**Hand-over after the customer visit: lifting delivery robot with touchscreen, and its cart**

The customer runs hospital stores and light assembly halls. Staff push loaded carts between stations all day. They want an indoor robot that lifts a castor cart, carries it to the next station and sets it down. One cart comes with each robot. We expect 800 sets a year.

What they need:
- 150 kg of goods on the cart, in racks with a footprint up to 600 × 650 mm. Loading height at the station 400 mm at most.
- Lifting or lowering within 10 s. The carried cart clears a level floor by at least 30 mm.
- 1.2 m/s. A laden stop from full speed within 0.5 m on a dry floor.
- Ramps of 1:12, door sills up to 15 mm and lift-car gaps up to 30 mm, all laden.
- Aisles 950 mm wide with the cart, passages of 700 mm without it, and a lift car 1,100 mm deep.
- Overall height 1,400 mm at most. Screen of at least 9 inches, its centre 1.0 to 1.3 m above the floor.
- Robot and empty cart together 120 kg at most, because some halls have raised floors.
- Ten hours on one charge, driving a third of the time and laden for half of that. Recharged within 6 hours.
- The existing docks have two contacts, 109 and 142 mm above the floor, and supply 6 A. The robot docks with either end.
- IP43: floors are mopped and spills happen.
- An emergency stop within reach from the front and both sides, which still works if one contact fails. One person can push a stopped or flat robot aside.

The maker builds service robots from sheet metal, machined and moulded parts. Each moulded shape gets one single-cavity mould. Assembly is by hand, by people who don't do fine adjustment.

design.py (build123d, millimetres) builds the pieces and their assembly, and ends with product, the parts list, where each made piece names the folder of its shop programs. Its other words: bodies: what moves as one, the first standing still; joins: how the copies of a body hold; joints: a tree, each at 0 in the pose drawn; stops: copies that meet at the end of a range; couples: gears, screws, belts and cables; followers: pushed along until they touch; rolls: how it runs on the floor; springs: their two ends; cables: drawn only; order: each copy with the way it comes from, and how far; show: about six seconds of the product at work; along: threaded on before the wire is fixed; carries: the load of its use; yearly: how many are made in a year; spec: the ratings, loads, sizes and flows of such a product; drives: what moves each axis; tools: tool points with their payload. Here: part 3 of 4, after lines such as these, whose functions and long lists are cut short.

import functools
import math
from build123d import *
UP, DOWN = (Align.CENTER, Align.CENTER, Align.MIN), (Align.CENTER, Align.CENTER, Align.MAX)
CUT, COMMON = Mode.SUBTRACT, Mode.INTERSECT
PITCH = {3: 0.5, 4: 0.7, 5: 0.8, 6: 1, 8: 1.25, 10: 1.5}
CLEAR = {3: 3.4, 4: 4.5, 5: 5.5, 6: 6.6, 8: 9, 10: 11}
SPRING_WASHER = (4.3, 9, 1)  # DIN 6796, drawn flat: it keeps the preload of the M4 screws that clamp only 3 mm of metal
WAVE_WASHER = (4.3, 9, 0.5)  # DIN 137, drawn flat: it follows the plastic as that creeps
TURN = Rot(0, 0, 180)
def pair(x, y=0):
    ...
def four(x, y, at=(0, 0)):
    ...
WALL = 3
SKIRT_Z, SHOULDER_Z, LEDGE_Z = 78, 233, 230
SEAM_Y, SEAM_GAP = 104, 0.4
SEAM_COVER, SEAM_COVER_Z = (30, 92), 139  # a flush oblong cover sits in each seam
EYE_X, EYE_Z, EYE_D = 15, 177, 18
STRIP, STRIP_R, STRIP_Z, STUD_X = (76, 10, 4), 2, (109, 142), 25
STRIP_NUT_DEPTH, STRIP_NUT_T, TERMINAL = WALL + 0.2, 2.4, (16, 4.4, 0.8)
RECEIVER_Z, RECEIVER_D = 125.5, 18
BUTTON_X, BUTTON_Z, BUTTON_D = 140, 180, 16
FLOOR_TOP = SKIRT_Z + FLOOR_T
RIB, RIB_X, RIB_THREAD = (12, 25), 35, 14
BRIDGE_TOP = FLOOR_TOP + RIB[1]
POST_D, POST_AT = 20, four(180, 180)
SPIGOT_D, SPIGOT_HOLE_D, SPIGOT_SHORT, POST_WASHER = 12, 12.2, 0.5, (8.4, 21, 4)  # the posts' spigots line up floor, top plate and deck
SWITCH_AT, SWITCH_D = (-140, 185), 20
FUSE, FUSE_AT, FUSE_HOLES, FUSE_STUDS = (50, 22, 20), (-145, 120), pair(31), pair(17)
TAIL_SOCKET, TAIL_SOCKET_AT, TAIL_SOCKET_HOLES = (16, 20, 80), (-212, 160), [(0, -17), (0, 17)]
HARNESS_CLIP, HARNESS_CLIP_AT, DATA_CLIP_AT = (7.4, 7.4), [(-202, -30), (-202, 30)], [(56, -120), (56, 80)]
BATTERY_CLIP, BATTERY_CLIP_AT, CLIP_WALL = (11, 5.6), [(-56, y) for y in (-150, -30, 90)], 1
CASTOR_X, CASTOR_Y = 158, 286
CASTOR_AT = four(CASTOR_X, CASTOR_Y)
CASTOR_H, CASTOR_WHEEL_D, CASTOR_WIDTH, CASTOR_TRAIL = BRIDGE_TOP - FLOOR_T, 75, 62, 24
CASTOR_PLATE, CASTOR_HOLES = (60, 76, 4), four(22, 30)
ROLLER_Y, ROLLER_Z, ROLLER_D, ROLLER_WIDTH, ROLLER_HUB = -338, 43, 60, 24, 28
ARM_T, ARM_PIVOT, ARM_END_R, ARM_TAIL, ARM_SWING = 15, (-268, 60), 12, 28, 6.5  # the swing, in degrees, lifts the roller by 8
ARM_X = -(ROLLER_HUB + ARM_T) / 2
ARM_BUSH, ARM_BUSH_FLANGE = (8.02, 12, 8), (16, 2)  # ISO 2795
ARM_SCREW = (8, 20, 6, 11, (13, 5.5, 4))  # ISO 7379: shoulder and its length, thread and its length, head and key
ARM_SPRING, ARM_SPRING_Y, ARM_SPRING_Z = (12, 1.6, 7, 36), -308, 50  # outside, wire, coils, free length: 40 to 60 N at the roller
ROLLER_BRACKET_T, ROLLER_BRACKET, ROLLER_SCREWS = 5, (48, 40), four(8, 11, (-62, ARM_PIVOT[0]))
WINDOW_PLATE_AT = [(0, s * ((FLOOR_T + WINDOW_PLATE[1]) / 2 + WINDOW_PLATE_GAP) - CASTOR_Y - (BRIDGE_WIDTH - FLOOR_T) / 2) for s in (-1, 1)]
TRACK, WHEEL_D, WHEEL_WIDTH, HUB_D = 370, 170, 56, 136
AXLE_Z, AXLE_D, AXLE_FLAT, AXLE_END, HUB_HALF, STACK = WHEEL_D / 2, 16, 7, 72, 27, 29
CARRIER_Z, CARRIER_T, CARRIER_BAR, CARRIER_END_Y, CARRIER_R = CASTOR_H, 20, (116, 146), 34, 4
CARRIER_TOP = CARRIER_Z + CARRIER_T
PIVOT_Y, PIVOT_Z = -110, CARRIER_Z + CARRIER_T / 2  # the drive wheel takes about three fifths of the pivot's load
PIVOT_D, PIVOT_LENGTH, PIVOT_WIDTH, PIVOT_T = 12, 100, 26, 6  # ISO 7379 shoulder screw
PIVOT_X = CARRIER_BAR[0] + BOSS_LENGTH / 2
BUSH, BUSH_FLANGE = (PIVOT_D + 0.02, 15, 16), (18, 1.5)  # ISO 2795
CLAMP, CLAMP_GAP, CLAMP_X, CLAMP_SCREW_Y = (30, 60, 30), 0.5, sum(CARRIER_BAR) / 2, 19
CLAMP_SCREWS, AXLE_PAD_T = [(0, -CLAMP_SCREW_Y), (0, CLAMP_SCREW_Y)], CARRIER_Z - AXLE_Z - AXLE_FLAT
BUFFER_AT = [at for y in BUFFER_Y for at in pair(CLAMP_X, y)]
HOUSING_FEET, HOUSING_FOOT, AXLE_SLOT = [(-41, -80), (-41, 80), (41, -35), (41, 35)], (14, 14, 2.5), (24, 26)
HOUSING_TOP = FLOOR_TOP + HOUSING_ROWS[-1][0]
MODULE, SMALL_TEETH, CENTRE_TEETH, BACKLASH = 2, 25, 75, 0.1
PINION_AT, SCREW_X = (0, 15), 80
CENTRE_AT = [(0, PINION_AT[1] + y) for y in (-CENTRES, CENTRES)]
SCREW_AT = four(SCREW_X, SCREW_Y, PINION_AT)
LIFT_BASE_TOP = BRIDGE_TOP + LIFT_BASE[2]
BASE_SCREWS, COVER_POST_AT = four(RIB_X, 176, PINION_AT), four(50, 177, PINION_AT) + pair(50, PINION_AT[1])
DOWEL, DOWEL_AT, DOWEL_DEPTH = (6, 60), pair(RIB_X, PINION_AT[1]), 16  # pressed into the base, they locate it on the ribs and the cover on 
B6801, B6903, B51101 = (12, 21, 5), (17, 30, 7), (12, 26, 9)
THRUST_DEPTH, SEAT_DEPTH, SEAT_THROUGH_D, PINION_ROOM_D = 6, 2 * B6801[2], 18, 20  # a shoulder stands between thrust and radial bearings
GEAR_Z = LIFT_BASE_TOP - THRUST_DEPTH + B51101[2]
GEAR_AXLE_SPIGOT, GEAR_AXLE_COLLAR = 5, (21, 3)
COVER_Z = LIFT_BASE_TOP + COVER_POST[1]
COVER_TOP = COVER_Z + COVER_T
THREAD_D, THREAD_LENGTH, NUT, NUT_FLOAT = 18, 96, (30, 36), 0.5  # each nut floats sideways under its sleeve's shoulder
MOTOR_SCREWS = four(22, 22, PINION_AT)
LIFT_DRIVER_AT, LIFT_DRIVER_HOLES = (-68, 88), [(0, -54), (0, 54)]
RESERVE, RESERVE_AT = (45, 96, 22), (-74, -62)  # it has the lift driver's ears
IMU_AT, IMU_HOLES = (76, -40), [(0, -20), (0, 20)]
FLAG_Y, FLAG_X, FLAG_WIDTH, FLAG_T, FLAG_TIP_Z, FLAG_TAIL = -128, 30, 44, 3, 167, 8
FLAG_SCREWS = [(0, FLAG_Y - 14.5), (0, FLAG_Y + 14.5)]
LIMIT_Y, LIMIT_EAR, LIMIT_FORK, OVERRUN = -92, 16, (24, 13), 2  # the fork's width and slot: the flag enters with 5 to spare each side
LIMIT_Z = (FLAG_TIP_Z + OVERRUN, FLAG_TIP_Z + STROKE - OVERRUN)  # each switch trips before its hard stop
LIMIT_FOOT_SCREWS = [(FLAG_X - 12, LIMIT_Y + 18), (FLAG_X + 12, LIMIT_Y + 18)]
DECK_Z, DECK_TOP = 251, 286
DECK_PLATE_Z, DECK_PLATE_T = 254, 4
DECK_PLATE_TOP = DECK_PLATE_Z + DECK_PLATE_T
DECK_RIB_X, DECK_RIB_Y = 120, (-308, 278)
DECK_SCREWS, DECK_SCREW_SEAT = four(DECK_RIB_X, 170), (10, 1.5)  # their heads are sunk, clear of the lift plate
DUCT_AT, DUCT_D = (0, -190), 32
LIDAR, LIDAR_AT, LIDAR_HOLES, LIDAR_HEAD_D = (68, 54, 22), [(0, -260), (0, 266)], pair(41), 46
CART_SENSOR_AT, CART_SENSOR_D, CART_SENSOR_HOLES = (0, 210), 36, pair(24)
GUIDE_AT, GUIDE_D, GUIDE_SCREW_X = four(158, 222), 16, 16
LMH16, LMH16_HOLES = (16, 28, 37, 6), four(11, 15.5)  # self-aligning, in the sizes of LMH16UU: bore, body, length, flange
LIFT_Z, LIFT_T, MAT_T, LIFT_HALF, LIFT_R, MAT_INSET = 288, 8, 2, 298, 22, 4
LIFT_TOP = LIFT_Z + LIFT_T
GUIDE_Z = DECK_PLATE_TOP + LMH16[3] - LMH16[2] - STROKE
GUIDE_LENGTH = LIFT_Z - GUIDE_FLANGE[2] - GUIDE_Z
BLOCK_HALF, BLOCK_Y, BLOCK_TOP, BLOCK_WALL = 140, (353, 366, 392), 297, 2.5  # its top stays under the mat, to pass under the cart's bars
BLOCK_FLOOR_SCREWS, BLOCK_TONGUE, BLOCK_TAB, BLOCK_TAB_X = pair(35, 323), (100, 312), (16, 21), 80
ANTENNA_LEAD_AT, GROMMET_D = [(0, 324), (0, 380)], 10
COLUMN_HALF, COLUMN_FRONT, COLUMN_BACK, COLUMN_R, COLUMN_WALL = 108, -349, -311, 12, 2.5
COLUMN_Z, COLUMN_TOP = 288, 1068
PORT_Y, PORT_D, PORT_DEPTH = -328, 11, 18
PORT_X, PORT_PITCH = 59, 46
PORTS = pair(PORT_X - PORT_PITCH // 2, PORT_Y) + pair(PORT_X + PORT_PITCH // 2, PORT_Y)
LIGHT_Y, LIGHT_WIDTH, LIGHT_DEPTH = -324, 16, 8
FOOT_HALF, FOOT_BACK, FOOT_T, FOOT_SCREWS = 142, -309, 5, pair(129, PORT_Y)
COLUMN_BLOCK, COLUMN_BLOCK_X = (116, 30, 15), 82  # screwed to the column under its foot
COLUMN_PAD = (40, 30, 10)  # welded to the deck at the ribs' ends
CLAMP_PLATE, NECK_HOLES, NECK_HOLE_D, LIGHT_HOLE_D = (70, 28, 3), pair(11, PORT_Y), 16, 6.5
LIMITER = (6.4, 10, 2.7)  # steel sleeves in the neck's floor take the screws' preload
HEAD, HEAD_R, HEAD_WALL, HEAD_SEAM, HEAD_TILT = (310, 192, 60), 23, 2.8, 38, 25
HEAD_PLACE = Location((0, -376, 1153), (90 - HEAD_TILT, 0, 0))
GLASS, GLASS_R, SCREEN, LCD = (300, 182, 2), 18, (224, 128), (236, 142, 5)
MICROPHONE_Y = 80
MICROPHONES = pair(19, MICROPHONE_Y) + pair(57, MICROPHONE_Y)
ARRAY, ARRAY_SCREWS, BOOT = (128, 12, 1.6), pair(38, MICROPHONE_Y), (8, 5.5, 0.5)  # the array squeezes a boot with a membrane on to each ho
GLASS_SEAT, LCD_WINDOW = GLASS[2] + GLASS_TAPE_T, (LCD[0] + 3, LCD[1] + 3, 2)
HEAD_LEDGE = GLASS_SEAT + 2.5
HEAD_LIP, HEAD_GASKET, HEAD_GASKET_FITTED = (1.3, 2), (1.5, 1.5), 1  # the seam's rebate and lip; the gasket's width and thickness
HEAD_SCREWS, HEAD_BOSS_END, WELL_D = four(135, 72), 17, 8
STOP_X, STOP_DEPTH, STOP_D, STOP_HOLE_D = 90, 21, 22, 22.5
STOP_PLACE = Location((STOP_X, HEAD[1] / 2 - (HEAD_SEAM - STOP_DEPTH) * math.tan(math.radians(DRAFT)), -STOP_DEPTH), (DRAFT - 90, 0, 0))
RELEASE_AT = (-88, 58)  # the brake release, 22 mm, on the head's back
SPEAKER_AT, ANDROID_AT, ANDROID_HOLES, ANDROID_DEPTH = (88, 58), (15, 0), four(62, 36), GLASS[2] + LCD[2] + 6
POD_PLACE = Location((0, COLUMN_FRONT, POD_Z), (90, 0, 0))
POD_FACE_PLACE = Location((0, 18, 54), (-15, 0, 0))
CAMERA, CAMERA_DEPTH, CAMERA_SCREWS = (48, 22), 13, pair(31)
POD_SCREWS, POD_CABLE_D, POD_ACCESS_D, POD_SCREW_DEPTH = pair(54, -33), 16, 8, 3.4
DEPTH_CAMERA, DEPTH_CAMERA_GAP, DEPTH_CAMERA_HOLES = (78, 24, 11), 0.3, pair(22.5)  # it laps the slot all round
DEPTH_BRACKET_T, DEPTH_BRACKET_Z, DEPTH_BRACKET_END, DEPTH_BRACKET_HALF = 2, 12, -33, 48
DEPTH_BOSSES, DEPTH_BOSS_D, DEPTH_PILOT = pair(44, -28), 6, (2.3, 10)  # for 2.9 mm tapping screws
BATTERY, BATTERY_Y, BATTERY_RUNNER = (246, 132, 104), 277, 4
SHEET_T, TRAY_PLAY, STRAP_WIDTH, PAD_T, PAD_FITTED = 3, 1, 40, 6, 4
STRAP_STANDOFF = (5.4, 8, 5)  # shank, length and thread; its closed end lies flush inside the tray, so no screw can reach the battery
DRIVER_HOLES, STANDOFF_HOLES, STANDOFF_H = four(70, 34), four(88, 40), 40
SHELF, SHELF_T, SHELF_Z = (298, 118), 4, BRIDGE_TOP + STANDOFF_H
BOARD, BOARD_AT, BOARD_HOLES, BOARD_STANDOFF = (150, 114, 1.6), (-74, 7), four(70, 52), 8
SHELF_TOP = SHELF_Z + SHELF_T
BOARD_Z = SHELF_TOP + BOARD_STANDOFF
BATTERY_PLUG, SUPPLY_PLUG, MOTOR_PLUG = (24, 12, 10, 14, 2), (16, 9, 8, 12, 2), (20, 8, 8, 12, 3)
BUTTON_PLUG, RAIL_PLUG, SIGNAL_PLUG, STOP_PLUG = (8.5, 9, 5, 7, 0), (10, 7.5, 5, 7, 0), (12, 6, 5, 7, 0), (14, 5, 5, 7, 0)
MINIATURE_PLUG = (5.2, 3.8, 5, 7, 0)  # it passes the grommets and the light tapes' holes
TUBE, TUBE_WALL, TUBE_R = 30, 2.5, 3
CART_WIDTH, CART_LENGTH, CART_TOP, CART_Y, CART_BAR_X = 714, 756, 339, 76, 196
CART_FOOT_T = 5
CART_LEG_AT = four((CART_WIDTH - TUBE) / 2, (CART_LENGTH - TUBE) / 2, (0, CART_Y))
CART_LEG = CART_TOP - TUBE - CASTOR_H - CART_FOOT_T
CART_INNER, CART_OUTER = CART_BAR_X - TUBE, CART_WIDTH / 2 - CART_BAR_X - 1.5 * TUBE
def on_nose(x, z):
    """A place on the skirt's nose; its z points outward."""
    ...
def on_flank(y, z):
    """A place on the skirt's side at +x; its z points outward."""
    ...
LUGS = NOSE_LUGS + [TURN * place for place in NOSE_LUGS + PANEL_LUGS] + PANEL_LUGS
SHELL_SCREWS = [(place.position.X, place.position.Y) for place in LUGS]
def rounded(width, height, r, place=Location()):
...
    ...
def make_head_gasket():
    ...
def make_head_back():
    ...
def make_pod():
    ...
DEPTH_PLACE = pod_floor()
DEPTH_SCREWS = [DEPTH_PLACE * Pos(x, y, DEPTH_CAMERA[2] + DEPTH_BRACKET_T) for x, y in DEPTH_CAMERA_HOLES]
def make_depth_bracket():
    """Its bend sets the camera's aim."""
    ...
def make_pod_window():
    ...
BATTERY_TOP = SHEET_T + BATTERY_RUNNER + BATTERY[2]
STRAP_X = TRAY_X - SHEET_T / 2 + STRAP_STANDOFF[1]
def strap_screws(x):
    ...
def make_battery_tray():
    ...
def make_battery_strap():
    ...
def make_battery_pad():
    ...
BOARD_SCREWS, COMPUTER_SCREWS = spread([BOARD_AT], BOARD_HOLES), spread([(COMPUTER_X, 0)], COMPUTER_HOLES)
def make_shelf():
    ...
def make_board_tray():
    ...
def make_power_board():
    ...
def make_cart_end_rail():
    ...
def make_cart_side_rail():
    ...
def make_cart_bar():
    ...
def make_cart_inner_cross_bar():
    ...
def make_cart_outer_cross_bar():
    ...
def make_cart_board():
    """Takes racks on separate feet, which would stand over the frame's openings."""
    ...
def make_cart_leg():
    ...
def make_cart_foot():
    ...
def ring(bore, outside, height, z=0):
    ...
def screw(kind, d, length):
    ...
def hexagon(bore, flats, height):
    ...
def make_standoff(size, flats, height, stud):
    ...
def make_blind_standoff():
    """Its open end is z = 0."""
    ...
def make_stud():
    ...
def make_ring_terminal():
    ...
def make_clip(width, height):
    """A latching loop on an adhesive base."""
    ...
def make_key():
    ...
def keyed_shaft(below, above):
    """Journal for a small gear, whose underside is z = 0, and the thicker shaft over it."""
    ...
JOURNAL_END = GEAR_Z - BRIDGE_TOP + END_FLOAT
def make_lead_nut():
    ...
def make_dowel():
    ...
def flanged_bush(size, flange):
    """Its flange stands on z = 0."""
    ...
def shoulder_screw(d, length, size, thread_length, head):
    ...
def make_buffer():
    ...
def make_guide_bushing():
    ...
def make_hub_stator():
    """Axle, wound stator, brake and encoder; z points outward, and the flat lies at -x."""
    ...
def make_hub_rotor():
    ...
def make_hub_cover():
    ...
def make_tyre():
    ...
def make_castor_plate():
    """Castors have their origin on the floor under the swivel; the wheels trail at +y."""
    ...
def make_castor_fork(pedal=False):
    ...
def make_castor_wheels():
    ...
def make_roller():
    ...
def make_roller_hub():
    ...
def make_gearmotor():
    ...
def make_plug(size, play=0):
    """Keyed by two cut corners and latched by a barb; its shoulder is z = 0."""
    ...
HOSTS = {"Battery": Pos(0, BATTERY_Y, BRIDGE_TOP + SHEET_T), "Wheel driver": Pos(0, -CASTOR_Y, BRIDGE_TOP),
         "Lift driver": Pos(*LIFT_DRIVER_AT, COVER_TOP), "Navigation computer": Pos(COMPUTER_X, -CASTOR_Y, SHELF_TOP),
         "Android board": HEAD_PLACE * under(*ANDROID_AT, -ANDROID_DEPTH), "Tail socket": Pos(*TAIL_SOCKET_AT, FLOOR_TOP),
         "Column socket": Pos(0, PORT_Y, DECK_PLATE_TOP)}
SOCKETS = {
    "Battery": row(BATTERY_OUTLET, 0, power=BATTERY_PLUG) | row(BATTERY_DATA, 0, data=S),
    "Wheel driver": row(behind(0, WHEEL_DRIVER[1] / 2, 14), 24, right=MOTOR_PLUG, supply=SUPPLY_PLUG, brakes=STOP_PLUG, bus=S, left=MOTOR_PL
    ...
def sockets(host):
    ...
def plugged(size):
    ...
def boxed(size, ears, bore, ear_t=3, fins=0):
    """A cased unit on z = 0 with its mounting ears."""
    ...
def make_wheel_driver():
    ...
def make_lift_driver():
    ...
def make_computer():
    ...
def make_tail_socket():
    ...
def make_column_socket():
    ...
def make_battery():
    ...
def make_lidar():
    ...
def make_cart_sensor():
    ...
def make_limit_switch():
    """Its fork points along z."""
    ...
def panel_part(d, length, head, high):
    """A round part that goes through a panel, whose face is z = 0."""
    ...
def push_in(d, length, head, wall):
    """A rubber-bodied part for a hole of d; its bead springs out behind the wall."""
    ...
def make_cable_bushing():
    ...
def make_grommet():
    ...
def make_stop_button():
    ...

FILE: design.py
def make_cover_glass():
    with BuildPart() as glass:
        extrude(rounded(*GLASS[:2], GLASS_R), -GLASS[2])
        Box(*SCREEN, GLASS[2], align=DOWN, mode=CUT)
        holes(MICROPHONES, 2)
    return glass.part


ANDROID_SCREWS = spread([ANDROID_AT], ANDROID_HOLES)


def make_display():
    with BuildPart() as display:
        Box(*SCREEN, GLASS[2], align=DOWN)
        with Locations((0, 0, -GLASS[2])):
            Box(*LCD, align=DOWN)
        with Locations([under(x, y, -ANDROID_DEPTH) for x, y in ANDROID_SCREWS]):
            Cylinder(3, 6, align=DOWN)
            Hole(3 / 2, 6)
    return display.part


def make_android_board():
    with BuildPart() as board:
        extrude(rounded(132, 80, 3), 1.6)
        with Locations((0, 0, 1.6)):
            Box(40, 40, 8, align=UP)  # heat sink
        with Locations([place for _, place in SOCKETS["Android board"].values()]):
            Box(15, 9, 7, align=DOWN)
        sockets("Android board")
        holes(ANDROID_HOLES, 3.2)
    return board.part


def make_speaker():
    with BuildPart() as speaker:
        Cylinder(20, 4, align=UP)
        Cylinder(11, 14, align=UP)
        Cone(17, 5, 3, align=UP, mode=CUT)
    return speaker.part


def make_colour_camera():
    with BuildPart() as camera:
        extrude(rounded(70, 22, 2), -1.6)
        extrude(rounded(*CAMERA, 4), 5)
        with Locations([(x, 0, 5) for x in (-9, 0)]):
            Hole(2.5, 1)
        holes(CAMERA_SCREWS, 2.4)
    return camera.part


def bar(*size):
    with BuildPart() as part:
        Box(*size, align=UP)
    return part.part


def make_depth_camera():
    """It looks along -z."""
    with BuildPart() as camera:
        extrude(rounded(*DEPTH_CAMERA[:2], 2), DEPTH_CAMERA[2])
        with Locations([(x, y, DEPTH_CAMERA[2]) for x, y in DEPTH_CAMERA_HOLES]):
            Hole(3 / 2, 5)
        with Locations([under(x, 0, 0) for x in (-25, 0, 25)]):
            Hole(4, 0.6)
    return camera.part


def make_microphone_array():
    with BuildPart() as array:
        extrude(rounded(*ARRAY[:2], 1, Pos(0, MICROPHONE_Y)), -ARRAY[2])
        with Locations([(x, y, -ARRAY[2]) for x, y in MICROPHONES]):
            Box(4, 3, 1, align=DOWN)
        holes(ARRAY_SCREWS, 2.4)
    return array.part


def make_microphone_boot():
    """The membrane closes its end at z = 0."""
    with BuildPart() as boot:
        Cylinder(BOOT[0] / 2, BOOT[1], align=DOWN)
        with Locations(under(0, 0, -BOOT[1])):
            Hole(1.5, BOOT[1] - BOOT[2] - 0.2)
    return boot.part


def meshed(at, teeth, mate, mate_teeth, mate_turn):
    """How far a gear is turned, so that it meshes with its mate."""
    way = math.degrees(math.atan2(at[1] - mate[1], at[0] - mate[0]))
    return (way + (way - mate_turn) * mate_teeth / teeth + 180 + 180 / teeth) % (360 / teeth)


CENTRE_TURNS = [meshed(at, CENTRE_TEETH, PINION_AT, SMALL_TEETH, 0) for at in CENTRE_AT]
GEARS = [Location((*at, GEAR_Z), (0, 0, meshed(at, SMALL_TEETH, CENTRE_AT[k // 2], CENTRE_TEETH, CENTRE_TURNS[k // 2]))) for k, at in enumerate(SCREW_AT)]
GEARS.append(Pos(*PINION_AT, GEAR_Z))


def terminal(strip, tail):
    """The place of a strip's ring terminal, which points toward -x; its z points inward."""
    return Rot(0, 0, 180 * tail) * STRIP_PLACES[strip] * Rot(0, 0, 180 * (not tail)) * under(STUD_X, 0, -STRIP_NUT_DEPTH - STRIP_NUT_T)


def at(points, z, piece, down=False):
    return [(under if down else Pos)(x, y, z) * piece for x, y in points]


if __name__ == "__main__":
    SIDES = [TURN, Rot(0, 0, 0)]
    ENDS = SIDES[::-1]
    UNITS = [side * Pos(TRACK / 2, 0, 0) for side in SIDES]
    HUBS = [unit * Location((0, 0, AXLE_Z), (0, 90, 0)) for unit in UNITS]
    CARRIERS = [Location((0, 0, CARRIER_TOP), (0, 180, 0)), Pos(0, 0, CARRIER_Z)]
    PIVOTS = [aside(s * PIVOT_X, PIVOT_Y, PIVOT_Z, s) for s in (-1, 1)]
    CASTORS = [Location((x, y, 0), (0, 0, 180 * (y < 0))) for x, y in CASTOR_AT]
    CART_CASTORS = [Pos(x, y, 0) for x, y in CART_LEG_AT]
    ROLLER = Location((0, ROLLER_Y, ROLLER_Z), (0, 90, 0))
    NUTS = [Pos(x, y, COVER_TOP) for x, y in SCREW_AT]
    STRIPS = [end * place for end in ENDS for place in STRIP_PLACES]
    STUDS = [strip * Pos(x, 0, 0) for strip in STRIPS for x in (-STUD_X, STUD_X)]
    TERMINALS = [terminal(strip, tail) for tail in (False, True) for strip in (0, 1)]
    BUTTON = ENDS[1] * on_nose(BUTTON_X, BUTTON_Z)
    TRAY, FRONT = Pos(0, BATTERY_Y, BRIDGE_TOP), [(0, -CASTOR_Y)]
    LIGHTS = [Location((s * (COLUMN_HALF - LIGHT_DEPTH), LIGHT_Y, COLUMN_Z), (0, 0, 90 - 90 * s)) for s in (-1, 1)]
    WINDOW, STOP, RELEASE = POD_PLACE * POD_FACE_PLACE, HEAD_PLACE * STOP_PLACE, HEAD_PLACE * under(*RELEASE_AT, -HEAD[2])
    CART = Pos(0, CART_Y, CART_TOP - TUBE / 2)
    SHAFT_END_Z, CENTRE_Z = GEAR_Z - JOURNAL_END, LIFT_BASE_TOP + GEAR_AXLE_COLLAR[1]
    WASHER, ON_WASHER = ring(*SPRING_WASHER), Pos(0, 0, SPRING_WASHER[2]) * screw("button", 4, 10)

    def each(places, piece):
        return [place * piece for place in places]

    def plugs(size):
        return each([place for _, place in plugged(size)], make_plug(size))

    assembly = Compound(children=[
        Pos(0, 0, SKIRT_Z) * make_floor_plate(),  # Floor plate-1
        Pos(0, 0, SKIRT_Z) * make_floor_seal(),  # Floor seal-1
        *at(WINDOW_PLATE_AT, FLOOR_TOP, make_window_plate()),  # Window plate
        Pos(0, CASTOR_Y, FLOOR_TOP) * make_castor_bridge(),  # Castor bridge-1
        Pos(0, -CASTOR_Y, FLOOR_TOP) * make_driver_bridge(),  # Driver bridge-1
        *at(pair(RIB_X), FLOOR_TOP, make_floor_rib()),  # Floor rib
        Pos(0, PIVOT_Y, SKIRT_Z - RIB[1]) * make_cross_rib(),  # Cross rib-1
        *at(pair(PIVOT_X, PIVOT_Y), FLOOR_TOP, make_pivot_bracket()),  # Pivot bracket
        *at(POST_AT, FLOOR_TOP, make_frame_post()),  # Frame post
        *at(POST_AT, SKIRT_Z - POST_WASHER[2], ring(*POST_WASHER)),  # Post washer
        *at(POST_AT, SKIRT_Z - POST_WASHER[2], screw("button", 8, 25), True),  # Post screw
        Pos(0, 0, LEDGE_Z) * make_top_plate(),  # Top plate-1
        Pos(0, 0, SHOULDER_Z) * make_drip_mat(),  # Drip mat-1
        *each(CASTORS, make_castor_plate()),  # Castor plate
        *each(CASTORS, make_castor_fork()),  # Castor fork
        *each(CASTORS, make_castor_wheels()),  # Castor wheels
        *at(spread(CASTOR_AT[2:], CASTOR_HOLES), BRIDGE_TOP, screw("button", 5, 16)),  # Castor screw
        *at(spread(CASTOR_AT[2:], CASTOR_HOLES), CASTOR_H - CASTOR_PLATE[2], hexagon(5, 8, 6.2), True),  # Castor nut
        *at(CASTOR_AT[2:], FLOOR_TOP, make_rear_well()),  # Rear castor well
        *each(FRONT_WELLS, make_front_well()),  # Front castor well
        Pos(0, ARM_PIVOT[0], SKIRT_Z) * make_roller_bracket(),  # Roller bracket-1
        *at(ROLLER_SCREWS, SKIRT_Z - ROLLER_BRACKET_T, screw("button", 4, 10), True),  # Roller bracket screw

        ARM_PLACE * make_roller_arm(),  # Roller arm-1
        *each([ARM_PLACE * face for face in ARM_FACES], flanged_bush(ARM_BUSH, ARM_BUSH_FLANGE)),  # Arm bush
        ARM_SHOULDER * Pos(0, 0, ARM_SCREW[1]) * shoulder_screw(*ARM_SCREW),  # Arm screw-1
        Pos(ARM_X, ARM_SPRING_Y, ARM_SPRING_Z) * make_roller_spring(),  # Roller spring-1
        *each([ARM_PLACE * ARM_SEAT, under(ARM_X, ARM_SPRING_Y, SKIRT_Z)], screw("cap", 4, 6)),  # Spring pilot screw
        ROLLER * make_roller(),  # Threshold roller-1
        ROLLER * make_roller_hub(),  # Roller hub-1
        ROLLER * Pos(0, 0, ROLLER_HUB / 2) * screw("button", 8, 55),  # Roller bolt-1
        ROLLER * under(0, 0, ARM_X - ARM_T / 2) * hexagon(8, 13, 9.2),  # Roller nut-1
        under(*SWITCH_AT, SKIRT_Z) * panel_part(SWITCH_D, 26, 26, 6),  # Main switch-1
        Pos(*SWITCH_AT, FLOOR_TOP) * hexagon(SWITCH_D, 24, 4),  # Main switch nut-1
        HOSTS["Tail socket"] * make_tail_socket(),  # Tail socket-1
        *at(spread([TAIL_SOCKET_AT], TAIL_SOCKET_HOLES), FLOOR_TOP + 3, screw("button", 4, 8)),  # Tail socket screw
        Pos(*FUSE_AT, FLOOR_TOP) * boxed(FUSE, FUSE_HOLES, CLEAR[4]),  # Main fuse-1
        *at(spread([FUSE_AT], FUSE_HOLES), FLOOR_TOP + 3, screw("button", 4, 8)),  # Main fuse screw
        *at(HARNESS_CLIP_AT, HOUSING_TOP, make_clip(*HARNESS_CLIP)),  # Harness clip
        *at(DATA_CLIP_AT, FLOOR_TOP, make_clip(*HARNESS_CLIP)),  # Harness clip
        *at(BATTERY_CLIP_AT, FLOOR_TOP, make_clip(*BATTERY_CLIP)),  # Battery lead clip

        *each(UNITS, Pos(0, 0, FLOOR_TOP) * make_wheel_housing()),  # Wheel housing
        *at(HOUSING_SCREWS, FLOOR_TOP + HOUSING_FOOT[2], ring(*WAVE_WASHER)),  # Wave washer
        *at(HOUSING_SCREWS, FLOOR_TOP + HOUSING_FOOT[2] + WAVE_WASHER[2], screw("button", 4, 8)),  # Wheel housing screw
        *at(BUFFER_AT, FLOOR_TOP, make_buffer()),  # Rubber buffer
        *each(CARRIERS, make_wheel_carrier()),  # Wheel carrier
        *each([carrier * end for carrier in CARRIERS for end in BOSS_ENDS], flanged_bush(BUSH, BUSH_FLANGE)),  # Pivot bush
        *each(PIVOTS, Pos(0, 0, PIVOT_LENGTH / 2) * shoulder_screw(PIVOT_D, PIVOT_LENGTH, 10, 16, (18, 9, 6))),  # Pivot screw
        *each(PIVOTS, under(0, 0, -PIVOT_LENGTH / 2) * hexagon(10, 16, 11.4)),  # Pivot nut
        *at(spread(CASTOR_AT[:2], CASTOR_HOLES), CARRIER_TOP, screw("button", 5, 30)),  # Front castor screw
        *at(spread(CASTOR_AT[:2], CASTOR_HOLES), CASTOR_H - CASTOR_PLATE[2], hexagon(5, 8, 4.7), True),  # Front castor nut
        *at(pair(CLAMP_X), AXLE_Z, make_axle_clamp()),  # Axle clamp
        *at(pair(CLAMP_X), AXLE_Z + AXLE_FLAT, make_axle_pad()),  # Axle pad
        *at(spread(pair(CLAMP_X), CLAMP_SCREWS), AXLE_Z + AXLE_FLAT - CLAMP_GAP - CLAMP[2], screw("cap", 8, 60), True),  # Clamp screw
        *each(HUBS, make_hub_stator()),  # Hub motor stator
        *each(HUBS, make_hub_rotor()),  # Hub motor rotor
        *each(HUBS, make_hub_cover()),  # Hub motor cover
        *each([hub * Pos(0, 0, z) for hub in HUBS for z in (2 - HUB_HALF, HUB_HALF - 12)], ring(17.04, 35, 10)),  # Hub motor bearing
        *each(HUBS, make_tyre()),  # Tyre

        Pos(0, 0, BRIDGE_TOP) * make_lift_base(),  # Lift base-1
        *at(BASE_SCREWS, LIFT_BASE_TOP, screw("button", 6, 30)),  # Lift base screw
        *at(DOWEL_AT, COVER_TOP - DOWEL[1], make_dowel()),  # Lift dowel
        Pos(0, 0, LIFT_BASE_TOP) * make_gear_pan(),  # Gear pan-1
        *each([Pos(x, y, BRIDGE_TOP + k * B6801[2]) for x, y in SCREW_AT for k in (0, 1)], ring(15.1, *B6801[1:])),  # Screw bearing outer
        *each([Pos(x, y, BRIDGE_TOP + k * B6801[2]) for x, y in SCREW_AT for k in (0, 1)], ring(B6801[0], 14.9, B6801[2])),  # Screw bearing inner
        *at(SCREW_AT, LIFT_BASE_TOP - THRUST_DEPTH, ring(13, B51101[1], 6.5)),  # Thrust bearing seat
        *at(SCREW_AT, GEAR_Z - 2.5, ring(*B51101[:2], 2.5)),  # Thrust bearing washer
        *each(GEARS[:4], keyed_shaft(JOURNAL_END, THREAD_LENGTH)),  # Lead screw
        *each(NUTS, Pos(0, 0, 1) * make_lead_nut()),  # Lead nut
        *each(GEARS, make_small_gear()),  # Small gear
        *each(GEARS, make_key()),  # Gear key
        *each([Pos(x, y, SHAFT_END_Z) for x, y in SCREW_AT] + [Pos(*PINION_AT, GEAR_Z)], ring(5.3, 14.5, 1.5, -1.5)),  # Shaft end washer
        *each([under(x, y, SHAFT_END_Z - 1.5) for x, y in SCREW_AT] + [under(*PINION_AT, GEAR_Z - 1.5)], screw("button", 5, 10)),  # Shaft end screw
        *at(CENTRE_AT, LIFT_BASE_TOP - GEAR_AXLE_SPIGOT, make_gear_axle()),  # Gear axle
        *each([Pos(x, y, CENTRE_Z + k * B6903[2]) for x, y in CENTRE_AT for k in (0, 1)], ring(21.4, *B6903[1:])),  # Gear bearing outer
        *each([Pos(x, y, CENTRE_Z + k * B6903[2]) for x, y in CENTRE_AT for k in (0, 1)], ring(B6903[0], 21.2, B6903[2])),  # Gear bearing inner
        *each([Location((x, y, CENTRE_Z), (0, 0, turn)) for (x, y), turn in zip(CENTRE_AT, CENTRE_TURNS)], make_centre_gear()),  # Centre gear
        *at(CENTRE_AT, CENTRE_Z + 2 * B6903[2], ring(10.5, 20, 2)),  # Gear axle washer
        *at(CENTRE_AT, CENTRE_Z + 2 * B6903[2] + 2, screw("button", 10, 35)),  # Gear axle screw
        *at(COVER_POST_AT, LIFT_BASE_TOP, make_cover_post()),  # Cover post
        Pos(0, 0, COVER_Z) * make_gear_cover(),  # Gear cover-1
        *at(COVER_POST_AT, COVER_TOP, screw("cap", 6, 40)),  # Gear cover screw
        Pos(*PINION_AT, COVER_TOP) * make_gearmotor(),  # Lift motor-1
        GEARS[4] * keyed_shaft(-0.3, 32),  # Lift motor shaft-1
        *at(MOTOR_SCREWS, COVER_Z, screw("button", 4, 10), True),  # Lift motor screw
        HOSTS["Lift driver"] * make_lift_driver(),  # Lift driver-1
        *at(spread([LIFT_DRIVER_AT], LIFT_DRIVER_HOLES), COVER_TOP + 3, WASHER),  # Spring washer
        *at(spread([LIFT_DRIVER_AT], LIFT_DRIVER_HOLES), COVER_TOP + 3, ON_WASHER),  # Lift driver screw
        Pos(*RESERVE_AT, COVER_TOP) * boxed(RESERVE, LIFT_DRIVER_HOLES, CLEAR[4]),  # Brake reserve pack-1
        *at(spread([RESERVE_AT], LIFT_DRIVER_HOLES), COVER_TOP + 3, screw("button", 4, 8)),  # Reserve pack screw
        Pos(*IMU_AT, COVER_TOP) * boxed((30, 30, 12), IMU_HOLES, CLEAR[3]),  # Inertial unit-1
        *at(spread([IMU_AT], IMU_HOLES), COVER_TOP + 3, screw("button", 3, 8)),  # Inertial unit screw
        LIMIT_PLACE * make_switch_bracket(),  # Switch bracket-1
        *at(LIMIT_FOOT_SCREWS, COVER_TOP + SHEET_T, WASHER),  # Spring washer
        *at(LIMIT_FOOT_SCREWS, COVER_TOP + SHEET_T, ON_WASHER),  # Switch bracket screw
        *each([Location((FLAG_X, LIMIT_Y, z), (90, 0, 0)) for z in LIMIT_Z], make_limit_switch()),  # Limit switch
        *each(LIMIT_SCREWS, Pos(0, 0, 3) * screw("button", 3, 6)),  # Limit switch screw
        *each(NUTS, make_nut_sleeve()),  # Nut sleeve
        *each([nut * place for nut in NUTS for place in SLEEVE_SETS], screw("button", 5, 8)),  # Sleeve set screw
        *at(GUIDE_AT, DECK_PLATE_TOP, make_guide_bushing()),  # Guide bushing
        *at(spread(GUIDE_AT, LMH16_HOLES), DECK_PLATE_TOP + LMH16[3], screw("button", 4, 10)),  # Guide bushing screw
        *at(GUIDE_AT, GUIDE_Z, make_guide_shaft()),  # Guide shaft
        *at(GUIDE_AT, DECK_PLATE_TOP + LMH16[3], make_guide_collar()),  # Guide collar
        *at(GUIDE_AT, GUIDE_Z - 2, ring(8.4, 24, 2)),  # Stop washer
        *at(GUIDE_AT, GUIDE_Z - 2, screw("button", 8, 16), True),  # Stop washer screw
        *at(GUIDE_AT, GUIDE_Z + GUIDE_LENGTH, make_guide_flange()),  # Guide flange
        *at(GUIDE_AT, LIFT_Z, screw("button", 8, 20)),  # Guide flange screw
        Pos(0, 0, LIFT_Z) * make_lift_plate(),  # Lift plate-1
        *at(SCREW_AT, LIFT_TOP, screw("sunk", 8, 25)),  # Sleeve screw
        *at(GUIDE_SCREWS, LIFT_TOP, screw("sunk", 5, 16)),  # Lift plate screw
        Pos(0, FLAG_Y, LIFT_Z) * make_limit_flag(),  # Limit flag-1
        *at(FLAG_SCREWS, LIFT_TOP, screw("sunk", 3, 12)),  # Flag screw
        Pos(0, 0, LIFT_TOP) * make_lift_mat(),  # Lift mat-1

        TRAY * make_battery_tray(),  # Battery tray-1
        *each([TRAY * place for place in strap_screws(STRAP_X)], make_blind_standoff()),  # Strap standoff
        *at(spread([(0, CASTOR_Y)], DRIVER_HOLES), BRIDGE_TOP + SHEET_T, WASHER),  # Spring washer
        *at(spread([(0, CASTOR_Y)], DRIVER_HOLES), BRIDGE_TOP + SHEET_T, ON_WASHER),  # Tray screw
        HOSTS["Battery"] * make_battery(),  # Battery-1
        TRAY * make_battery_strap(),  # Battery strap-1
        TRAY * Pos(0, 0, BATTERY_TOP + PAD_FITTED - PAD_T) * make_battery_pad(),  # Battery pad-1
        *each([TRAY * place for place in strap_screws(STRAP_X + SHEET_T)], screw("button", 3, 6)),  # Strap screw
        HOSTS["Wheel driver"] * make_wheel_driver(),  # Wheel driver-1
        *at(spread(FRONT, DRIVER_HOLES), BRIDGE_TOP + 3, WASHER),  # Spring washer
        *at(spread(FRONT, DRIVER_HOLES), BRIDGE_TOP + 3, ON_WASHER),  # Wheel driver screw
        *at(spread(FRONT, STANDOFF_HOLES), BRIDGE_TOP, make_standoff(4, 7, STANDOFF_H, 6)),  # Shelf standoff
        Pos(*FRONT[0], SHELF_Z) * make_shelf(),  # Shelf-1
        *at(spread(FRONT, STANDOFF_HOLES), SHELF_TOP, screw("button", 4, 10)),  # Shelf screw
        Pos(0, -CASTOR_Y, SHELF_TOP) * Pos(*BOARD_AT) * make_board_tray(),  # Board tray-1
        Pos(0, -CASTOR_Y, BOARD_Z) * Pos(*BOARD_AT) * make_power_board(),  # Power board-1
        *at(spread(FRONT, BOARD_SCREWS), BOARD_Z + BOARD[2], screw("button", 3, 16)),  # Board screw
        HOSTS["Navigation computer"] * make_computer(),  # Navigation computer-1
        *at(spread(FRONT, COMPUTER_SCREWS), SHELF_TOP + 3, WASHER),  # Spring washer
        *at(spread(FRONT, COMPUTER_SCREWS), SHELF_TOP + 3, ON_WASHER),  # Computer screw

        ENDS[0] * make_front_shell(),  # Front shell-1
        ENDS[1] * make_rear_shell(),  # Rear shell-1
        *each(SIDES, make_side_panel()),  # Side panel
        *each([side * on_flank(y, SEAM_COVER_Z) for side in SIDES for y in (-SEAM_Y, SEAM_Y)], make_seam_cover()),  # Seam cover
        *each(LUGS, make_shell_lug()),  # Shell lug
        *at(SHELL_SCREWS, SKIRT_Z, screw("button", 4, 12), True),  # Shell screw
        *each(STRIPS, make_charging_strip()),  # Charging strip
        *each(STUDS, under(0, 0, STRIP[2]) * make_stud()),  # Strip stud
        *each(STUDS, under(0, 0, -STRIP_NUT_DEPTH) * hexagon(3, 5.5, STRIP_NUT_T)),  # Strip nut
        *each(TERMINALS, make_ring_terminal()),  # Ring terminal
        *each(TERMINALS, Pos(0, 0, TERMINAL[2]) * hexagon(3, 5.5, STRIP_NUT_T)),  # Terminal nut
        *each([on_nose(x, EYE_Z) for x in (-EYE_X, EYE_X)], push_in(EYE_D, 18, EYE_D + 1.5, WALL)),  # Ultrasonic sensor
        *each([end * on_nose(0, RECEIVER_Z) for end in ENDS], push_in(RECEIVER_D, 12, RECEIVER_D + 1.5, WALL)),  # Dock receiver
        BUTTON * panel_part(BUTTON_D, 24, 19, 2),  # Power button-1
        BUTTON * under(0, 0, -WALL - 0.1) * hexagon(BUTTON_D, 19, 3),  # Power button nut-1

        *at(POST_AT, SHOULDER_Z, make_deck_spacer()),  # Deck spacer
        Pos(0, 0, DECK_PLATE_Z) * make_deck_plate(),  # Deck plate-1
        *at(POST_AT, DECK_PLATE_TOP, ring(*POST_WASHER)),  # Post washer
        *at(POST_AT, DECK_PLATE_TOP + POST_WASHER[2], screw("cap", 8, 50)),  # Deck screw
        *at(pair(DECK_RIB_X), DECK_PLATE_TOP, make_deck_rib()),  # Deck rib
        *each([Location((s * DECK_RIB_X, COLUMN_PAD_Y, DECK_PLATE_TOP + COLUMN_PAD[2] / 2), (0, 90 - 90 * s, 0)) for s in (-1, 1)], make_column_pad()),  # Column pad
        HOSTS["Column socket"] * make_column_socket(),  # Column socket-1
        *at(COLUMN_SOCKET_SCREWS, DECK_PLATE_TOP + 3, screw("button", 3, 8)),  # Column socket screw
        *at(LIDAR_AT, DECK_PLATE_TOP, make_lidar()),  # Lidar
        *at(spread(LIDAR_AT, LIDAR_HOLES), DECK_PLATE_TOP + 3, screw("button", 3, 8)),  # Lidar screw
        Pos(*CART_SENSOR_AT, DECK_PLATE_TOP) * make_cart_sensor(),  # Cart sensor-1
        *at(spread([CART_SENSOR_AT], CART_SENSOR_HOLES), DECK_PLATE_TOP + 3, screw("button", 3, 8)),  # Cart sensor screw
        Pos(*DUCT_AT, DECK_PLATE_TOP) * make_cable_bushing(),  # Cable bushing-1
        Pos(0, 0, 0) * make_deck_cover(),  # Deck cover-1
        *at(DECK_SCREWS, DECK_TOP - DECK_SCREW_SEAT[1], ring(*WAVE_WASHER)),  # Wave washer
        *at(DECK_SCREWS, DECK_TOP - DECK_SCREW_SEAT[1] + WAVE_WASHER[2], screw("button", 4, 12)),  # Deck cover screw
        BLOCK_FLOOR_PLACE * make_block_floor(),  # Block floor-1
        *at(BLOCK_FLOOR_SCREWS, DECK_PLATE_Z - SHEET_T, WASHER, True),  # Spring washer
        *at(BLOCK_FLOOR_SCREWS, DECK_PLATE_Z - SHEET_T, ON_WASHER, True),  # Block floor screw
        Pos(0, 0, 0) * make_rear_block(),  # Rear block-1
        *each(BLOCK_SCREWS, screw("button", 3, 6)),  # Rear block screw
        Pos(0, BLOCK_Y[1], DECK_PLATE_Z) * bar(90, 10, 36),  # Antenna-1
        *at(ANTENNA_LEAD_AT, DECK_PLATE_Z - SHEET_T, make_grommet()),  # Grommet

        Pos(0, 0, COLUMN_Z - FOOT_T) * make_column_foot(),  # Column foot-1
        *each([Location((s * COLUMN_BLOCK_X, COLUMN_BLOCK_Y, COLUMN_BLOCK_Z + COLUMN_BLOCK[2] / 2), (0, 90 - 90 * s, 0)) for s in (-1, 1)], make_column_block()),  # Column block
        *at(FOOT_SCREWS, COLUMN_Z - FOOT_T, screw("button", 8, 25)),  # Column foot screw
        Pos(0, 0, COLUMN_Z) * make_column(),  # Column-1
        *at(PORTS, COLUMN_BLOCK_Z, screw("cap", 6, 35), True),  # Column screw
        *each(LIGHTS, Pos(1, 0, 5) * bar(2, 8, COLUMN_LENGTH - 15)),  # Light tape
        *each(LIGHTS, make_diffuser()),  # Diffuser
        POD_PLACE * make_pod(),  # Camera pod-1
        *each([POD_PLACE * under(x, y, -POD_SCREW_DEPTH) for x, y in POD_SCREWS], screw("tapping", 3.5, 13)),  # Pod screw
        *each(POD_ACCESS, push_in(POD_ACCESS_D, 6, POD_ACCESS_D + 2, COLUMN_WALL)),  # Hole plug
        WINDOW * make_pod_window(),  # Pod window-1
        WINDOW * Pos(0, 0, -CAMERA_DEPTH) * make_colour_camera(),  # Colour camera-1
        *each([WINDOW * under(x, y, -CAMERA_DEPTH - 1.6) for x, y in CAMERA_SCREWS], screw("tapping", 2.2, 6.5)),  # Camera screw
        POD_PLACE * DEPTH_PLACE * make_depth_camera(),  # Depth camera-1
        POD_PLACE * make_depth_bracket(),  # Depth camera bracket-1
        *each([POD_PLACE * place for place in DEPTH_SCREWS], screw("button", 3, 6)),  # Depth camera screw
        *each([POD_PLACE * under(x, y, DEPTH_BRACKET_Z - DEPTH_BRACKET_T) for x, y in DEPTH_BOSSES], screw("tapping", 2.9, 9.5)),  # Depth bracket screw
        HEAD_PLACE * make_head_back(),  # Head back-1
        *at(PORTS, COLUMN_TOP, ring(*LIMITER)),  # Compression sleeve
        *at(pair(PORT_X, PORT_Y), COLUMN_TOP + HEAD_WALL, make_head_clamp()),  # Head clamp plate
        *at(PORTS, COLUMN_TOP + HEAD_WALL + CLAMP_PLATE[2], screw("button", 6, 20)),  # Head clamp screw
        STOP * make_stop_button(),  # Stop button-1
        STOP * under(0, 0, -HEAD_WALL) * hexagon(STOP_D, 27, 5),  # Stop button nut-1
        RELEASE * panel_part(STOP_D, 30, 26, 3),  # Brake release button-1
        RELEASE * under(0, 0, -HEAD_WALL) * hexagon(STOP_D, 27, 5),  # Brake release nut-1
        HEAD_PLACE * Pos(*SPEAKER_AT, HEAD_WALL - HEAD[2]) * make_speaker(),  # Speaker-1
        HEAD_PLACE * make_head_bezel(),  # Head bezel-1
        HEAD_PLACE * Pos(0, 0, HEAD_LIP[1] + HEAD_GASKET_FITTED - HEAD_GASKET[1] - HEAD_SEAM) * make_head_gasket(),  # Head gasket-1
        *each([HEAD_PLACE * Pos(x, y, -HEAD_LEDGE) for x, y in MICROPHONES], make_microphone_boot()),  # Microphone boot
        HEAD_PLACE * Pos(0, 0, -ARRAY_DEPTH) * make_microphone_array(),  # Microphone array-1
        *each([HEAD_PLACE * under(x, y, -ARRAY_DEPTH - ARRAY[2]) for x, y in ARRAY_SCREWS], screw("tapping", 2.2, 6.5)),  # Microphone screw
        *each([HEAD_PLACE * under(x, y, -HEAD_BOSS_END - HEAD_WALL) for x, y in HEAD_SCREWS], screw("tapping", 3.5, 13)),  # Head screw
        HEAD_PLACE * Pos(0, 0, -GLASS_SEAT) * make_glass_tape(),  # Glass tape-1
        HEAD_PLACE * make_cover_glass(),  # Touch glass-1
        HEAD_PLACE * make_display(),  # Display-1
        HOSTS["Android board"] * make_android_board(),  # Android board-1
        *each([HEAD_PLACE * under(x, y, -ANDROID_DEPTH - 1.6) for x, y in ANDROID_SCREWS], screw("button", 3, 6)),  # Android board screw
        *plugs(BATTERY_PLUG),  # Battery plug
        *plugs(SUPPLY_PLUG),  # Supply plug
        *plugs(MOTOR_PLUG),  # Motor plug
        *plugs(BUTTON_PLUG),  # Button plug
        *plugs(RAIL_PLUG),  # Rail plug
        *plugs(SIGNAL_PLUG),  # Signal plug
        *plugs(STOP_PLUG),  # Stop plug
        *plugs(MINIATURE_PLUG),  # Miniature plug

        *each([CART * Rot(0, 0, a) * Pos(0, (TUBE - CART_LENGTH) / 2) for a in (0, 180)], make_cart_end_rail()),  # Cart end rail
        *each([CART * Rot(0, 0, a) * Pos(0, (TUBE - CART_WIDTH) / 2) for a in (-90, 90)], make_cart_side_rail()),  # Cart side rail
        *each([CART * Location((x, 0, 0), (0, 0, 90)) for x in (-CART_BAR_X, 0, CART_BAR_X)], make_cart_bar()),  # Cart bar
        *each([CART * Pos(s * CART_BAR_X / 2, 0) for s in (-1, 1)], make_cart_inner_cross_bar()),  # Cart inner cross bar
        *each([CART * Pos(s * (CART_BAR_X + (TUBE + CART_OUTER) / 2), 0) for s in (-1, 1)], make_cart_outer_cross_bar()),  # Cart outer cross bar
        Pos(0, CART_Y, CART_TOP) * make_cart_board(),  # Cart board-1
        *each([Location((x, y, CART_TOP - TUBE - CART_LEG / 2), (0, 90, 0)) for x, y in CART_LEG_AT], make_cart_leg()),  # Cart leg
        *at(CART_LEG_AT, CASTOR_H, make_cart_foot()),  # Cart foot
        *each(CART_CASTORS, make_castor_plate()),  # Cart castor plate
        *each(CART_CASTORS, make_castor_fork(pedal=True)),  # Cart castor fork
        *each(CART_CASTORS, make_castor_wheels()),  # Cart castor wheels

        *at(spread(CART_LEG_AT, CASTOR_HOLES), CASTOR_H + CART_FOOT_T, screw("button", 5, 16)),  # Cart castor screw
        *at(spread(CART_LEG_AT, CASTOR_HOLES), CASTOR_H - CASTOR_PLATE[2], hexagon(5, 8, 6.2), True),  # Cart castor nut
    ])


def n(name, first, last=None):
    """n("Pin", 4) is Pin-1 to Pin-4; n("Pin", 3, 4) is Pin-3 and Pin-4."""
    return [f"{name}-{k}" for k in (range(1, first + 1) if last is None else range(first, last + 1))]


def made(name, material, finish, **more):
    return {name: {"folder": name.lower().replace(" ", "_"), "material": material, "finish": finish, **more}}


def bought(name, finish, material, grams, **more):
    return {"bought": name, "finish": finish, "material": material, "grams": grams, **more}


def thread(d, start, end, male=False, pitch=None):
    return {"male": male, "d": d, "pitch": pitch or PITCH[d], "from": list(start), "to": list(end)}


def tapped(d, points, z0, z1):
    return [thread(d, (x, y, z0), (x, y, z1)) for x, y in points]


def put(copies, way=(0, 0, 1), travel=60):
    return {"put": [copies] if isinstance(copies, str) else copies, "from": list(way), "travel": travel}


def first(copies):
    return {"put": [copies] if isinstance(copies, str) else copies}


def toward(place, sign=1):
    return [round(sign * v, 5) for v in Plane(place).z_dir]


def joined(ones, others, how):
    return [[a, b, how] for a, b in zip(ones, others)]


STEEL, ALLOY, ABS = "mild steel S235", "aluminium 6061-T6", "ABS"
BLACK, WHITE, ZINC, BRIGHT, CART_PAINT = "#1c1c1e paint", "#f2f2f2 plastic", "zinc steel", "aluminium", "#3a3a3c paint"
DARK = "#2b2b2d plastic"
HUB_MOTOR = "hub servo motor 6.5 inch 24 V 250 W, 12 N m, with encoder and spring brake"
GEARMOTOR = "brushless motor 24 V 120 W with 30:1 worm gear and Hall sensors"
LEAD_SCREW = "lead screw Tr18x4 with machined end and bronze nut"
CASTOR, BRAKED_CASTOR = "twin-wheel swivel castor 75 mm, 100 kg", "twin-wheel swivel castor 75 mm with pedal, 100 kg"
WHEEL = "wheel 60 x 24 with ball bearings"
TOUCHSCREEN = "touch display 10.1 inch, 12 V 4 W"
X, Z, BELOW = (1, 0, 0), (0, 0, 1), (0, 0, -1)
AHEAD, BEHIND, LEFT, RIGHT = (0, -1, 0), (0, 1, 0), (-1, 0, 0), (1, 0, 0)
SCREEN_WAY, BACK_WAY = toward(HEAD_PLACE), toward(HEAD_PLACE, -1)
WINDOW_WAY, DEPTH_WAY = toward(POD_PLACE * POD_FACE_PLACE), toward(POD_PLACE * DEPTH_PLACE)

pieces = {
    **made("Floor plate", STEEL, BLACK), **made("Castor bridge", STEEL, BLACK), **made("Driver bridge", STEEL, BLACK),
    **made("Floor rib", STEEL, BLACK), **made("Cross rib", STEEL, BLACK), **made("Pivot bracket", STEEL, BLACK),
    **made("Window plate", STEEL, BLACK), **made("Floor seal", "foam", "black foam"),
    **made("Frame post", ALLOY, BRIGHT), **made("Top plate", "aluminium 5052-H32", BLACK), **made("Roller bracket", STEEL, BLACK),
    **made("Roller arm", ALLOY, BLACK), **made("Roller spring", "spring steel", ZINC),
    **made("Rear castor well", ABS, DARK), **made("Front castor well", ABS, DARK), **made("Gear pan", ABS, DARK),
    **made("Wheel carrier", ALLOY, BRIGHT), **made("Axle clamp", ALLOY, BRIGHT), **made("Axle pad", ALLOY, BRIGHT), **made("Wheel housing", ABS, DARK),
    **made("Lift base", ALLOY, BRIGHT), **made("Small gear", "case-hardening steel 16MnCr5", "blackened steel"),
    **made("Centre gear", "steel C45", "blackened steel"), **made("Gear axle", "free-cutting steel 11SMnPb30", "steel"),
    **made("Cover post", ALLOY, BRIGHT), **made("Gear cover", ALLOY, BRIGHT), **made("Switch bracket", STEEL, ZINC),
    **made("Nut sleeve", ALLOY, "black anodised aluminium"), **made("Guide shaft", "bearing steel 100Cr6", "steel"),
    **made("Guide collar", "acetal (POM)", "black plastic"), **made("Guide flange", STEEL, ZINC), **made("Lift plate", ALLOY, BLACK), **made("Limit flag", STEEL, BLACK),
    **made("Lift mat", "rubber NBR", "#3c3c3e rubber"), **made("Drip mat", "rubber NBR", "black rubber"),
    **made("Battery tray", STEEL, ZINC), **made("Battery strap", STEEL, ZINC), **made("Battery pad", "foam", "black foam"),
    **made("Shelf", "aluminium 5052-H32", BRIGHT), **made("Board tray", "ABS V0", DARK), **made("Power board", "FR4", "green"),
    **made("Front shell", ABS, WHITE), **made("Rear shell", ABS, WHITE), **made("Side panel", ABS, WHITE), **made("Seam cover", ABS, WHITE),
    **made("Shell lug", ALLOY, BRIGHT), **made("Charging strip", "brass C260", "nickel"),
    **made("Deck spacer", ALLOY, "black anodised aluminium"), **made("Deck plate", STEEL, BLACK), **made("Deck rib", STEEL, BLACK),
    **made("Column pad", STEEL, BLACK), **made("Column block", STEEL, ZINC), **made("Deck cover", ABS, WHITE), **made("Block floor", STEEL, BLACK),
    **made("Rear block", ABS, "#d4d4d4 plastic"),
    **made("Column foot", STEEL, "#f2f2f2 paint"), **made("Column", "aluminium 6063-T6", "#f2f2f2 paint"),
    **made("Diffuser", "PC", "#55e3e6 plastic"), **made("Camera pod", ABS, WHITE), **made("Pod window", ABS, "#0c0c0c plastic"),
    **made("Head back", ABS, WHITE), **made("Head clamp plate", STEEL, ZINC), **made("Head bezel", ABS, WHITE),
    **made("Head gasket", "foam", "black foam"), **made("Depth camera bracket", "aluminium 5052-H32", BRIGHT),
    **{name: piece for part in ("end rail", "side rail", "bar", "inner cross bar", "outer cross bar", "leg", "foot")
       for name, piece in made(f"Cart {part}", STEEL, CART_PAINT).items()},
    **made("Glass tape", "foam", "black foam"),

    "Castor plate": bought(CASTOR, "blackened steel", "steel", 170),
    "Castor fork": bought(CASTOR, DARK, "PA6", 180), "Castor wheels": bought(CASTOR, "#262628 rubber", "PA6", 280),
    "Cart castor plate": bought(BRAKED_CASTOR, "blackened steel", "steel", 170),
    "Cart castor fork": bought(BRAKED_CASTOR, DARK, "PA6", 200), "Cart castor wheels": bought(BRAKED_CASTOR, "#262628 rubber", "PA6", 280),
    "Cart board": bought("film-faced birch plywood 12 mm, cut to 714 x 756, edges sealed", "#6b4a33 paint", "plywood", 4400),
    "Threshold roller": bought(WHEEL, "#262628 rubber", "PA6", 70), "Roller hub": bought(WHEEL, "blackened steel", "steel", 25),
    "Hub motor stator": bought(HUB_MOTOR, "copper", "steel", 2250), "Hub motor rotor": bought(HUB_MOTOR, BLACK, "aluminium", 1150),
    "Hub motor cover": bought(HUB_MOTOR, BLACK, "aluminium", 200), "Hub motor bearing": bought(HUB_MOTOR, "steel", "steel", 40),
    "Tyre": bought(HUB_MOTOR, "black rubber", "rubber", 550),
    "Pivot bush": bought("sintered bronze flanged bush ISO 2795 12 x 15 x 16, oiled", "bronze", "sintered bronze", 8),
    "Pivot screw": bought("shoulder screw ISO 7379 12 x 100, M10", "blackened steel", "steel", 112, threads=[thread(10, (0, 0, -PIVOT_LENGTH), (0, 0, -PIVOT_LENGTH - 16), True)]),
    "Arm bush": bought("sintered bronze flanged bush ISO 2795 8 x 12 x 8, oiled", "bronze", "sintered bronze", 4.5),
    "Arm screw": bought("shoulder screw ISO 7379 8 x 20, M6", "blackened steel", "steel", 15,
                        threads=[thread(ARM_SCREW[2], (0, 0, -ARM_SCREW[1]), (0, 0, -ARM_SCREW[1] - ARM_SCREW[3]), True)]),
    "Rubber buffer": bought("rubber buffer 25 x 17 with M6 stud", "black rubber", "rubber", 18, threads=[thread(6, (0, 0, 0), (0, 0, -6), True)]),
    "Guide bushing": bought("flanged ball bushing 16 x 28 x 37, self-aligning by 0.5 degree", "steel", "steel", 110),
    "Screw bearing outer": {"bought": "BEARING 6801"}, "Screw bearing inner": {"bought": "BEARING 6801"},
    "Gear bearing outer": {"bought": "BEARING 6903"}, "Gear bearing inner": {"bought": "BEARING 6903"},
    "Thrust bearing seat": bought("thrust ball bearing 51101", "steel", "steel", 14),
    "Thrust bearing washer": bought("thrust ball bearing 51101", "steel", "steel", 8),
    "Lead screw": bought(LEAD_SCREW, "steel", "steel", 185, threads=tapped(5, [(0, 0)], -JOURNAL_END, 12 - JOURNAL_END)),
    "Lead nut": bought(LEAD_SCREW, "bronze", "phosphor bronze", 140),
    "Gear key": bought("parallel key DIN 6885 A 4x4x12", "steel", "steel", 1.4),
    "Lift motor": bought(GEARMOTOR, "#44464a paint", "aluminium", 1650, threads=tapped(4, four(22, 22), 0, 10)),
    "Lift motor shaft": bought(GEARMOTOR, "steel", "steel", 65, threads=tapped(5, [(0, 0)], 0.3, 12)),
    "Battery": bought("sealed LiFePO4 battery 25.6 V 30 Ah with protection, thermistor and RS485 gauge", "#27405e plastic", "ABS", 6500),
    "Main fuse": bought("bolt-down fuse 40 A 58 V in a covered holder", "black plastic", "PA6", 45),
    "Brake reserve pack": bought("NiMH battery 21.6 V 0.7 Ah with resettable fuse", "#27405e plastic", "ABS", 260),
    "Main switch": bought("battery switch 48 V 50 A, M20", "red plastic", "PA6", 45, threads=[thread(SWITCH_D, (0, 0, 0), (0, 0, -12), True, 1)]),
    "Main switch nut": bought("panel nut M20x1", ZINC, "steel", 6, threads=[thread(SWITCH_D, (0, 0, 0), (0, 0, 4), pitch=1)]),
    "Power button": bought("latching metal push button 16 mm 36 V 5 A", "stainless steel", "stainless steel", 18, threads=[thread(BUTTON_D, (0, 0, 0), (0, 0, -12), True, 1)]),
    "Power button nut": bought("panel nut M16x1", ZINC, "steel", 3, threads=[thread(BUTTON_D, (0, 0, 0), (0, 0, 3), pitch=1)]),
    "Stop button": bought("emergency stop button 22 mm, low head, 2 NC, 24 V 3 A", "red plastic", "PA6", 45, threads=[thread(STOP_D, (0, 0, 0), (0, 0, -14), True, 1)]),
    "Stop button nut": bought("panel nut M22x1", "black plastic", "PA6", 3, threads=[thread(STOP_D, (0, 0, 0), (0, 0, 5), pitch=1)]),
    "Brake release button": bought("momentary push button 22 mm, 24 V 3 A", "black plastic", "PA6", 25, threads=[thread(STOP_D, (0, 0, 0), (0, 0, -14), True, 1)]),
    "Brake release nut": bought("panel nut M22x1", "black plastic", "PA6", 3, threads=[thread(STOP_D, (0, 0, 0), (0, 0, 5), pitch=1)]),
    "Wheel driver": bought("dual hub servo driver 24 V 2 x 15 A, 30 A peak, with enable input and brake terminals, CAN", BLACK, "aluminium", 430),
    "Lift driver": bought("brushless motor driver 24 V 10 A, with enable input, CAN", BLACK, "aluminium", 180),
    "Navigation computer": bought("fanless computer 12 V 12 W with Wi-Fi and 4G", "#55585c paint", "aluminium", 600),
    "Android board": bought("Android panel computer 12 V 6 W with Ethernet", "green plastic", "FR4", 90),
    "Inertial unit": bought("inertial sensor 5 V 0.2 W", "#b3421e paint", "aluminium", 25),
    "Lidar": bought("2D lidar 25 m, 12 V 3 W", "black plastic", "ABS", 160),
    "Cart sensor": bought("photoelectric sensor 5 V 0.1 W", "black plastic", "ABS", 35),
    "Limit switch": bought("slotted optical sensor 5 V 0.1 W, 13 mm slot", "black plastic", "PC", 6),
    "Ultrasonic sensor": bought("ultrasonic sensor 5 V 0.1 W in a rubber sleeve", "black plastic", "rubber", 8),
    "Dock receiver": bought("infrared sensor 5 V 0.1 W in a rubber sleeve", WHITE, "rubber", 6),
    "Colour camera": bought("colour camera module 5 V 1 W", "#1a1a1a plastic", "ABS", 15),
    "Depth camera": bought("depth camera module 5 V 2 W", "#55585c plastic", "aluminium", 35, threads=tapped(3, DEPTH_CAMERA_HOLES, DEPTH_CAMERA[2], DEPTH_CAMERA[2] - 5)),
    "Microphone array": bought("array of four microphones 5 V 0.2 W", "green plastic", "FR4", 6),
    "Microphone boot": bought("self-adhesive microphone boot with waterproof acoustic membrane", "black rubber", "rubber", 0.3),
    "Touch glass": bought(TOUCHSCREEN, "#0a0a0a plastic", "glass", 100),
    "Display": bought(TOUCHSCREEN, "#4a4a4a plastic", "glass", 380, threads=tapped(3, ANDROID_SCREWS, -ANDROID_DEPTH, 6 - ANDROID_DEPTH)),
    "Speaker": bought("speaker 40 mm 4 ohm 3 W with waterproof cone", "black plastic", "steel", 35),
    "Antenna": bought("Wi-Fi and 4G antenna", "black plastic", "ABS", 25),
    "Light tape": bought("LED tape 12 V 2.5 W", WHITE, "silicone", 20),
    "Battery plug": bought("polarised two-pole plug 60 V 60 A", "yellow plastic", "PA6", 14),
    "Supply plug": bought("polarised two-pole plug 60 V 45 A", "yellow plastic", "PA6", 6),
    "Motor plug": bought("keyed motor plug 60 V 30 A, three phases and signals", "black plastic", "PA6", 8),
    "Button plug": bought("keyed two-pole plug 60 V 10 A", "blue plastic", "PA6", 1.5),
    "Rail plug": bought("polarised two-pole plug 60 V 8 A", "red plastic", "PA6", 1.5),
    "Stop plug": bought("keyed four-pole plug 60 V 3 A", "orange plastic", "PA6", 1),
    "Signal plug": bought("keyed plug 60 V 3 A", "#e6e0d0 plastic", "PA6", 1),
    "Miniature plug": bought("keyed miniature plug 60 V 1 A", "#e6e0d0 plastic", "PA6", 0.3),
    "Tail socket": bought("connector block 60 V 30 A with three sockets and flying leads", "#55585c plastic", "PA6", 30),
    "Column socket": bought("connector block 60 V 8 A with four sockets and flying leads", "#55585c plastic", "PA6", 25),
    "Ring terminal": bought("crimp ring terminal M3 for 2.5 mm2", "tin", "copper", 0.8),
    "Harness clip": bought("adhesive cable clip 7 x 7", "black plastic", "PA6", 0.6), "Battery lead clip": bought("adhesive cable clip 11 x 5", "black plastic", "PA6", 0.7),
    "Grommet": bought("push-in grommet 10 x 7", "black rubber", "rubber", 0.6), "Hole plug": bought("push-in hole plug 8 mm", WHITE, "rubber", 0.4),
    "Cable bushing": bought("snap bushing 32 x 30", "black plastic", "PA6", 6),
    "Shelf standoff": bought("hexagon standoff M4x40", "brass", "brass", 12, threads=[thread(4, (0, 0, 0), (0, 0, -6), True), *tapped(4, [(0, 0)], STANDOFF_H, STANDOFF_H - 10)]),
    "Strap standoff": bought("blind self-clinching standoff M3x8", ZINC, "steel", 1.1, threads=tapped(3, [(0, 0)], 0, -STRAP_STANDOFF[2])),
    "Spring washer": bought("conical spring washer DIN 6796 M4", ZINC, "steel", 0.4),
    "Shaft end washer": bought("washer 5.3 x 14.5 x 1.5", ZINC, "steel", 2),
    "Compression sleeve": bought("steel spacer 6.4 x 10 x 2.7", ZINC, "steel", 1),
    "Stop washer": bought("large washer ISO 7093 M8", ZINC, "steel", 6), "Post washer": bought("thick washer DIN 7349 M8", ZINC, "steel", 9),
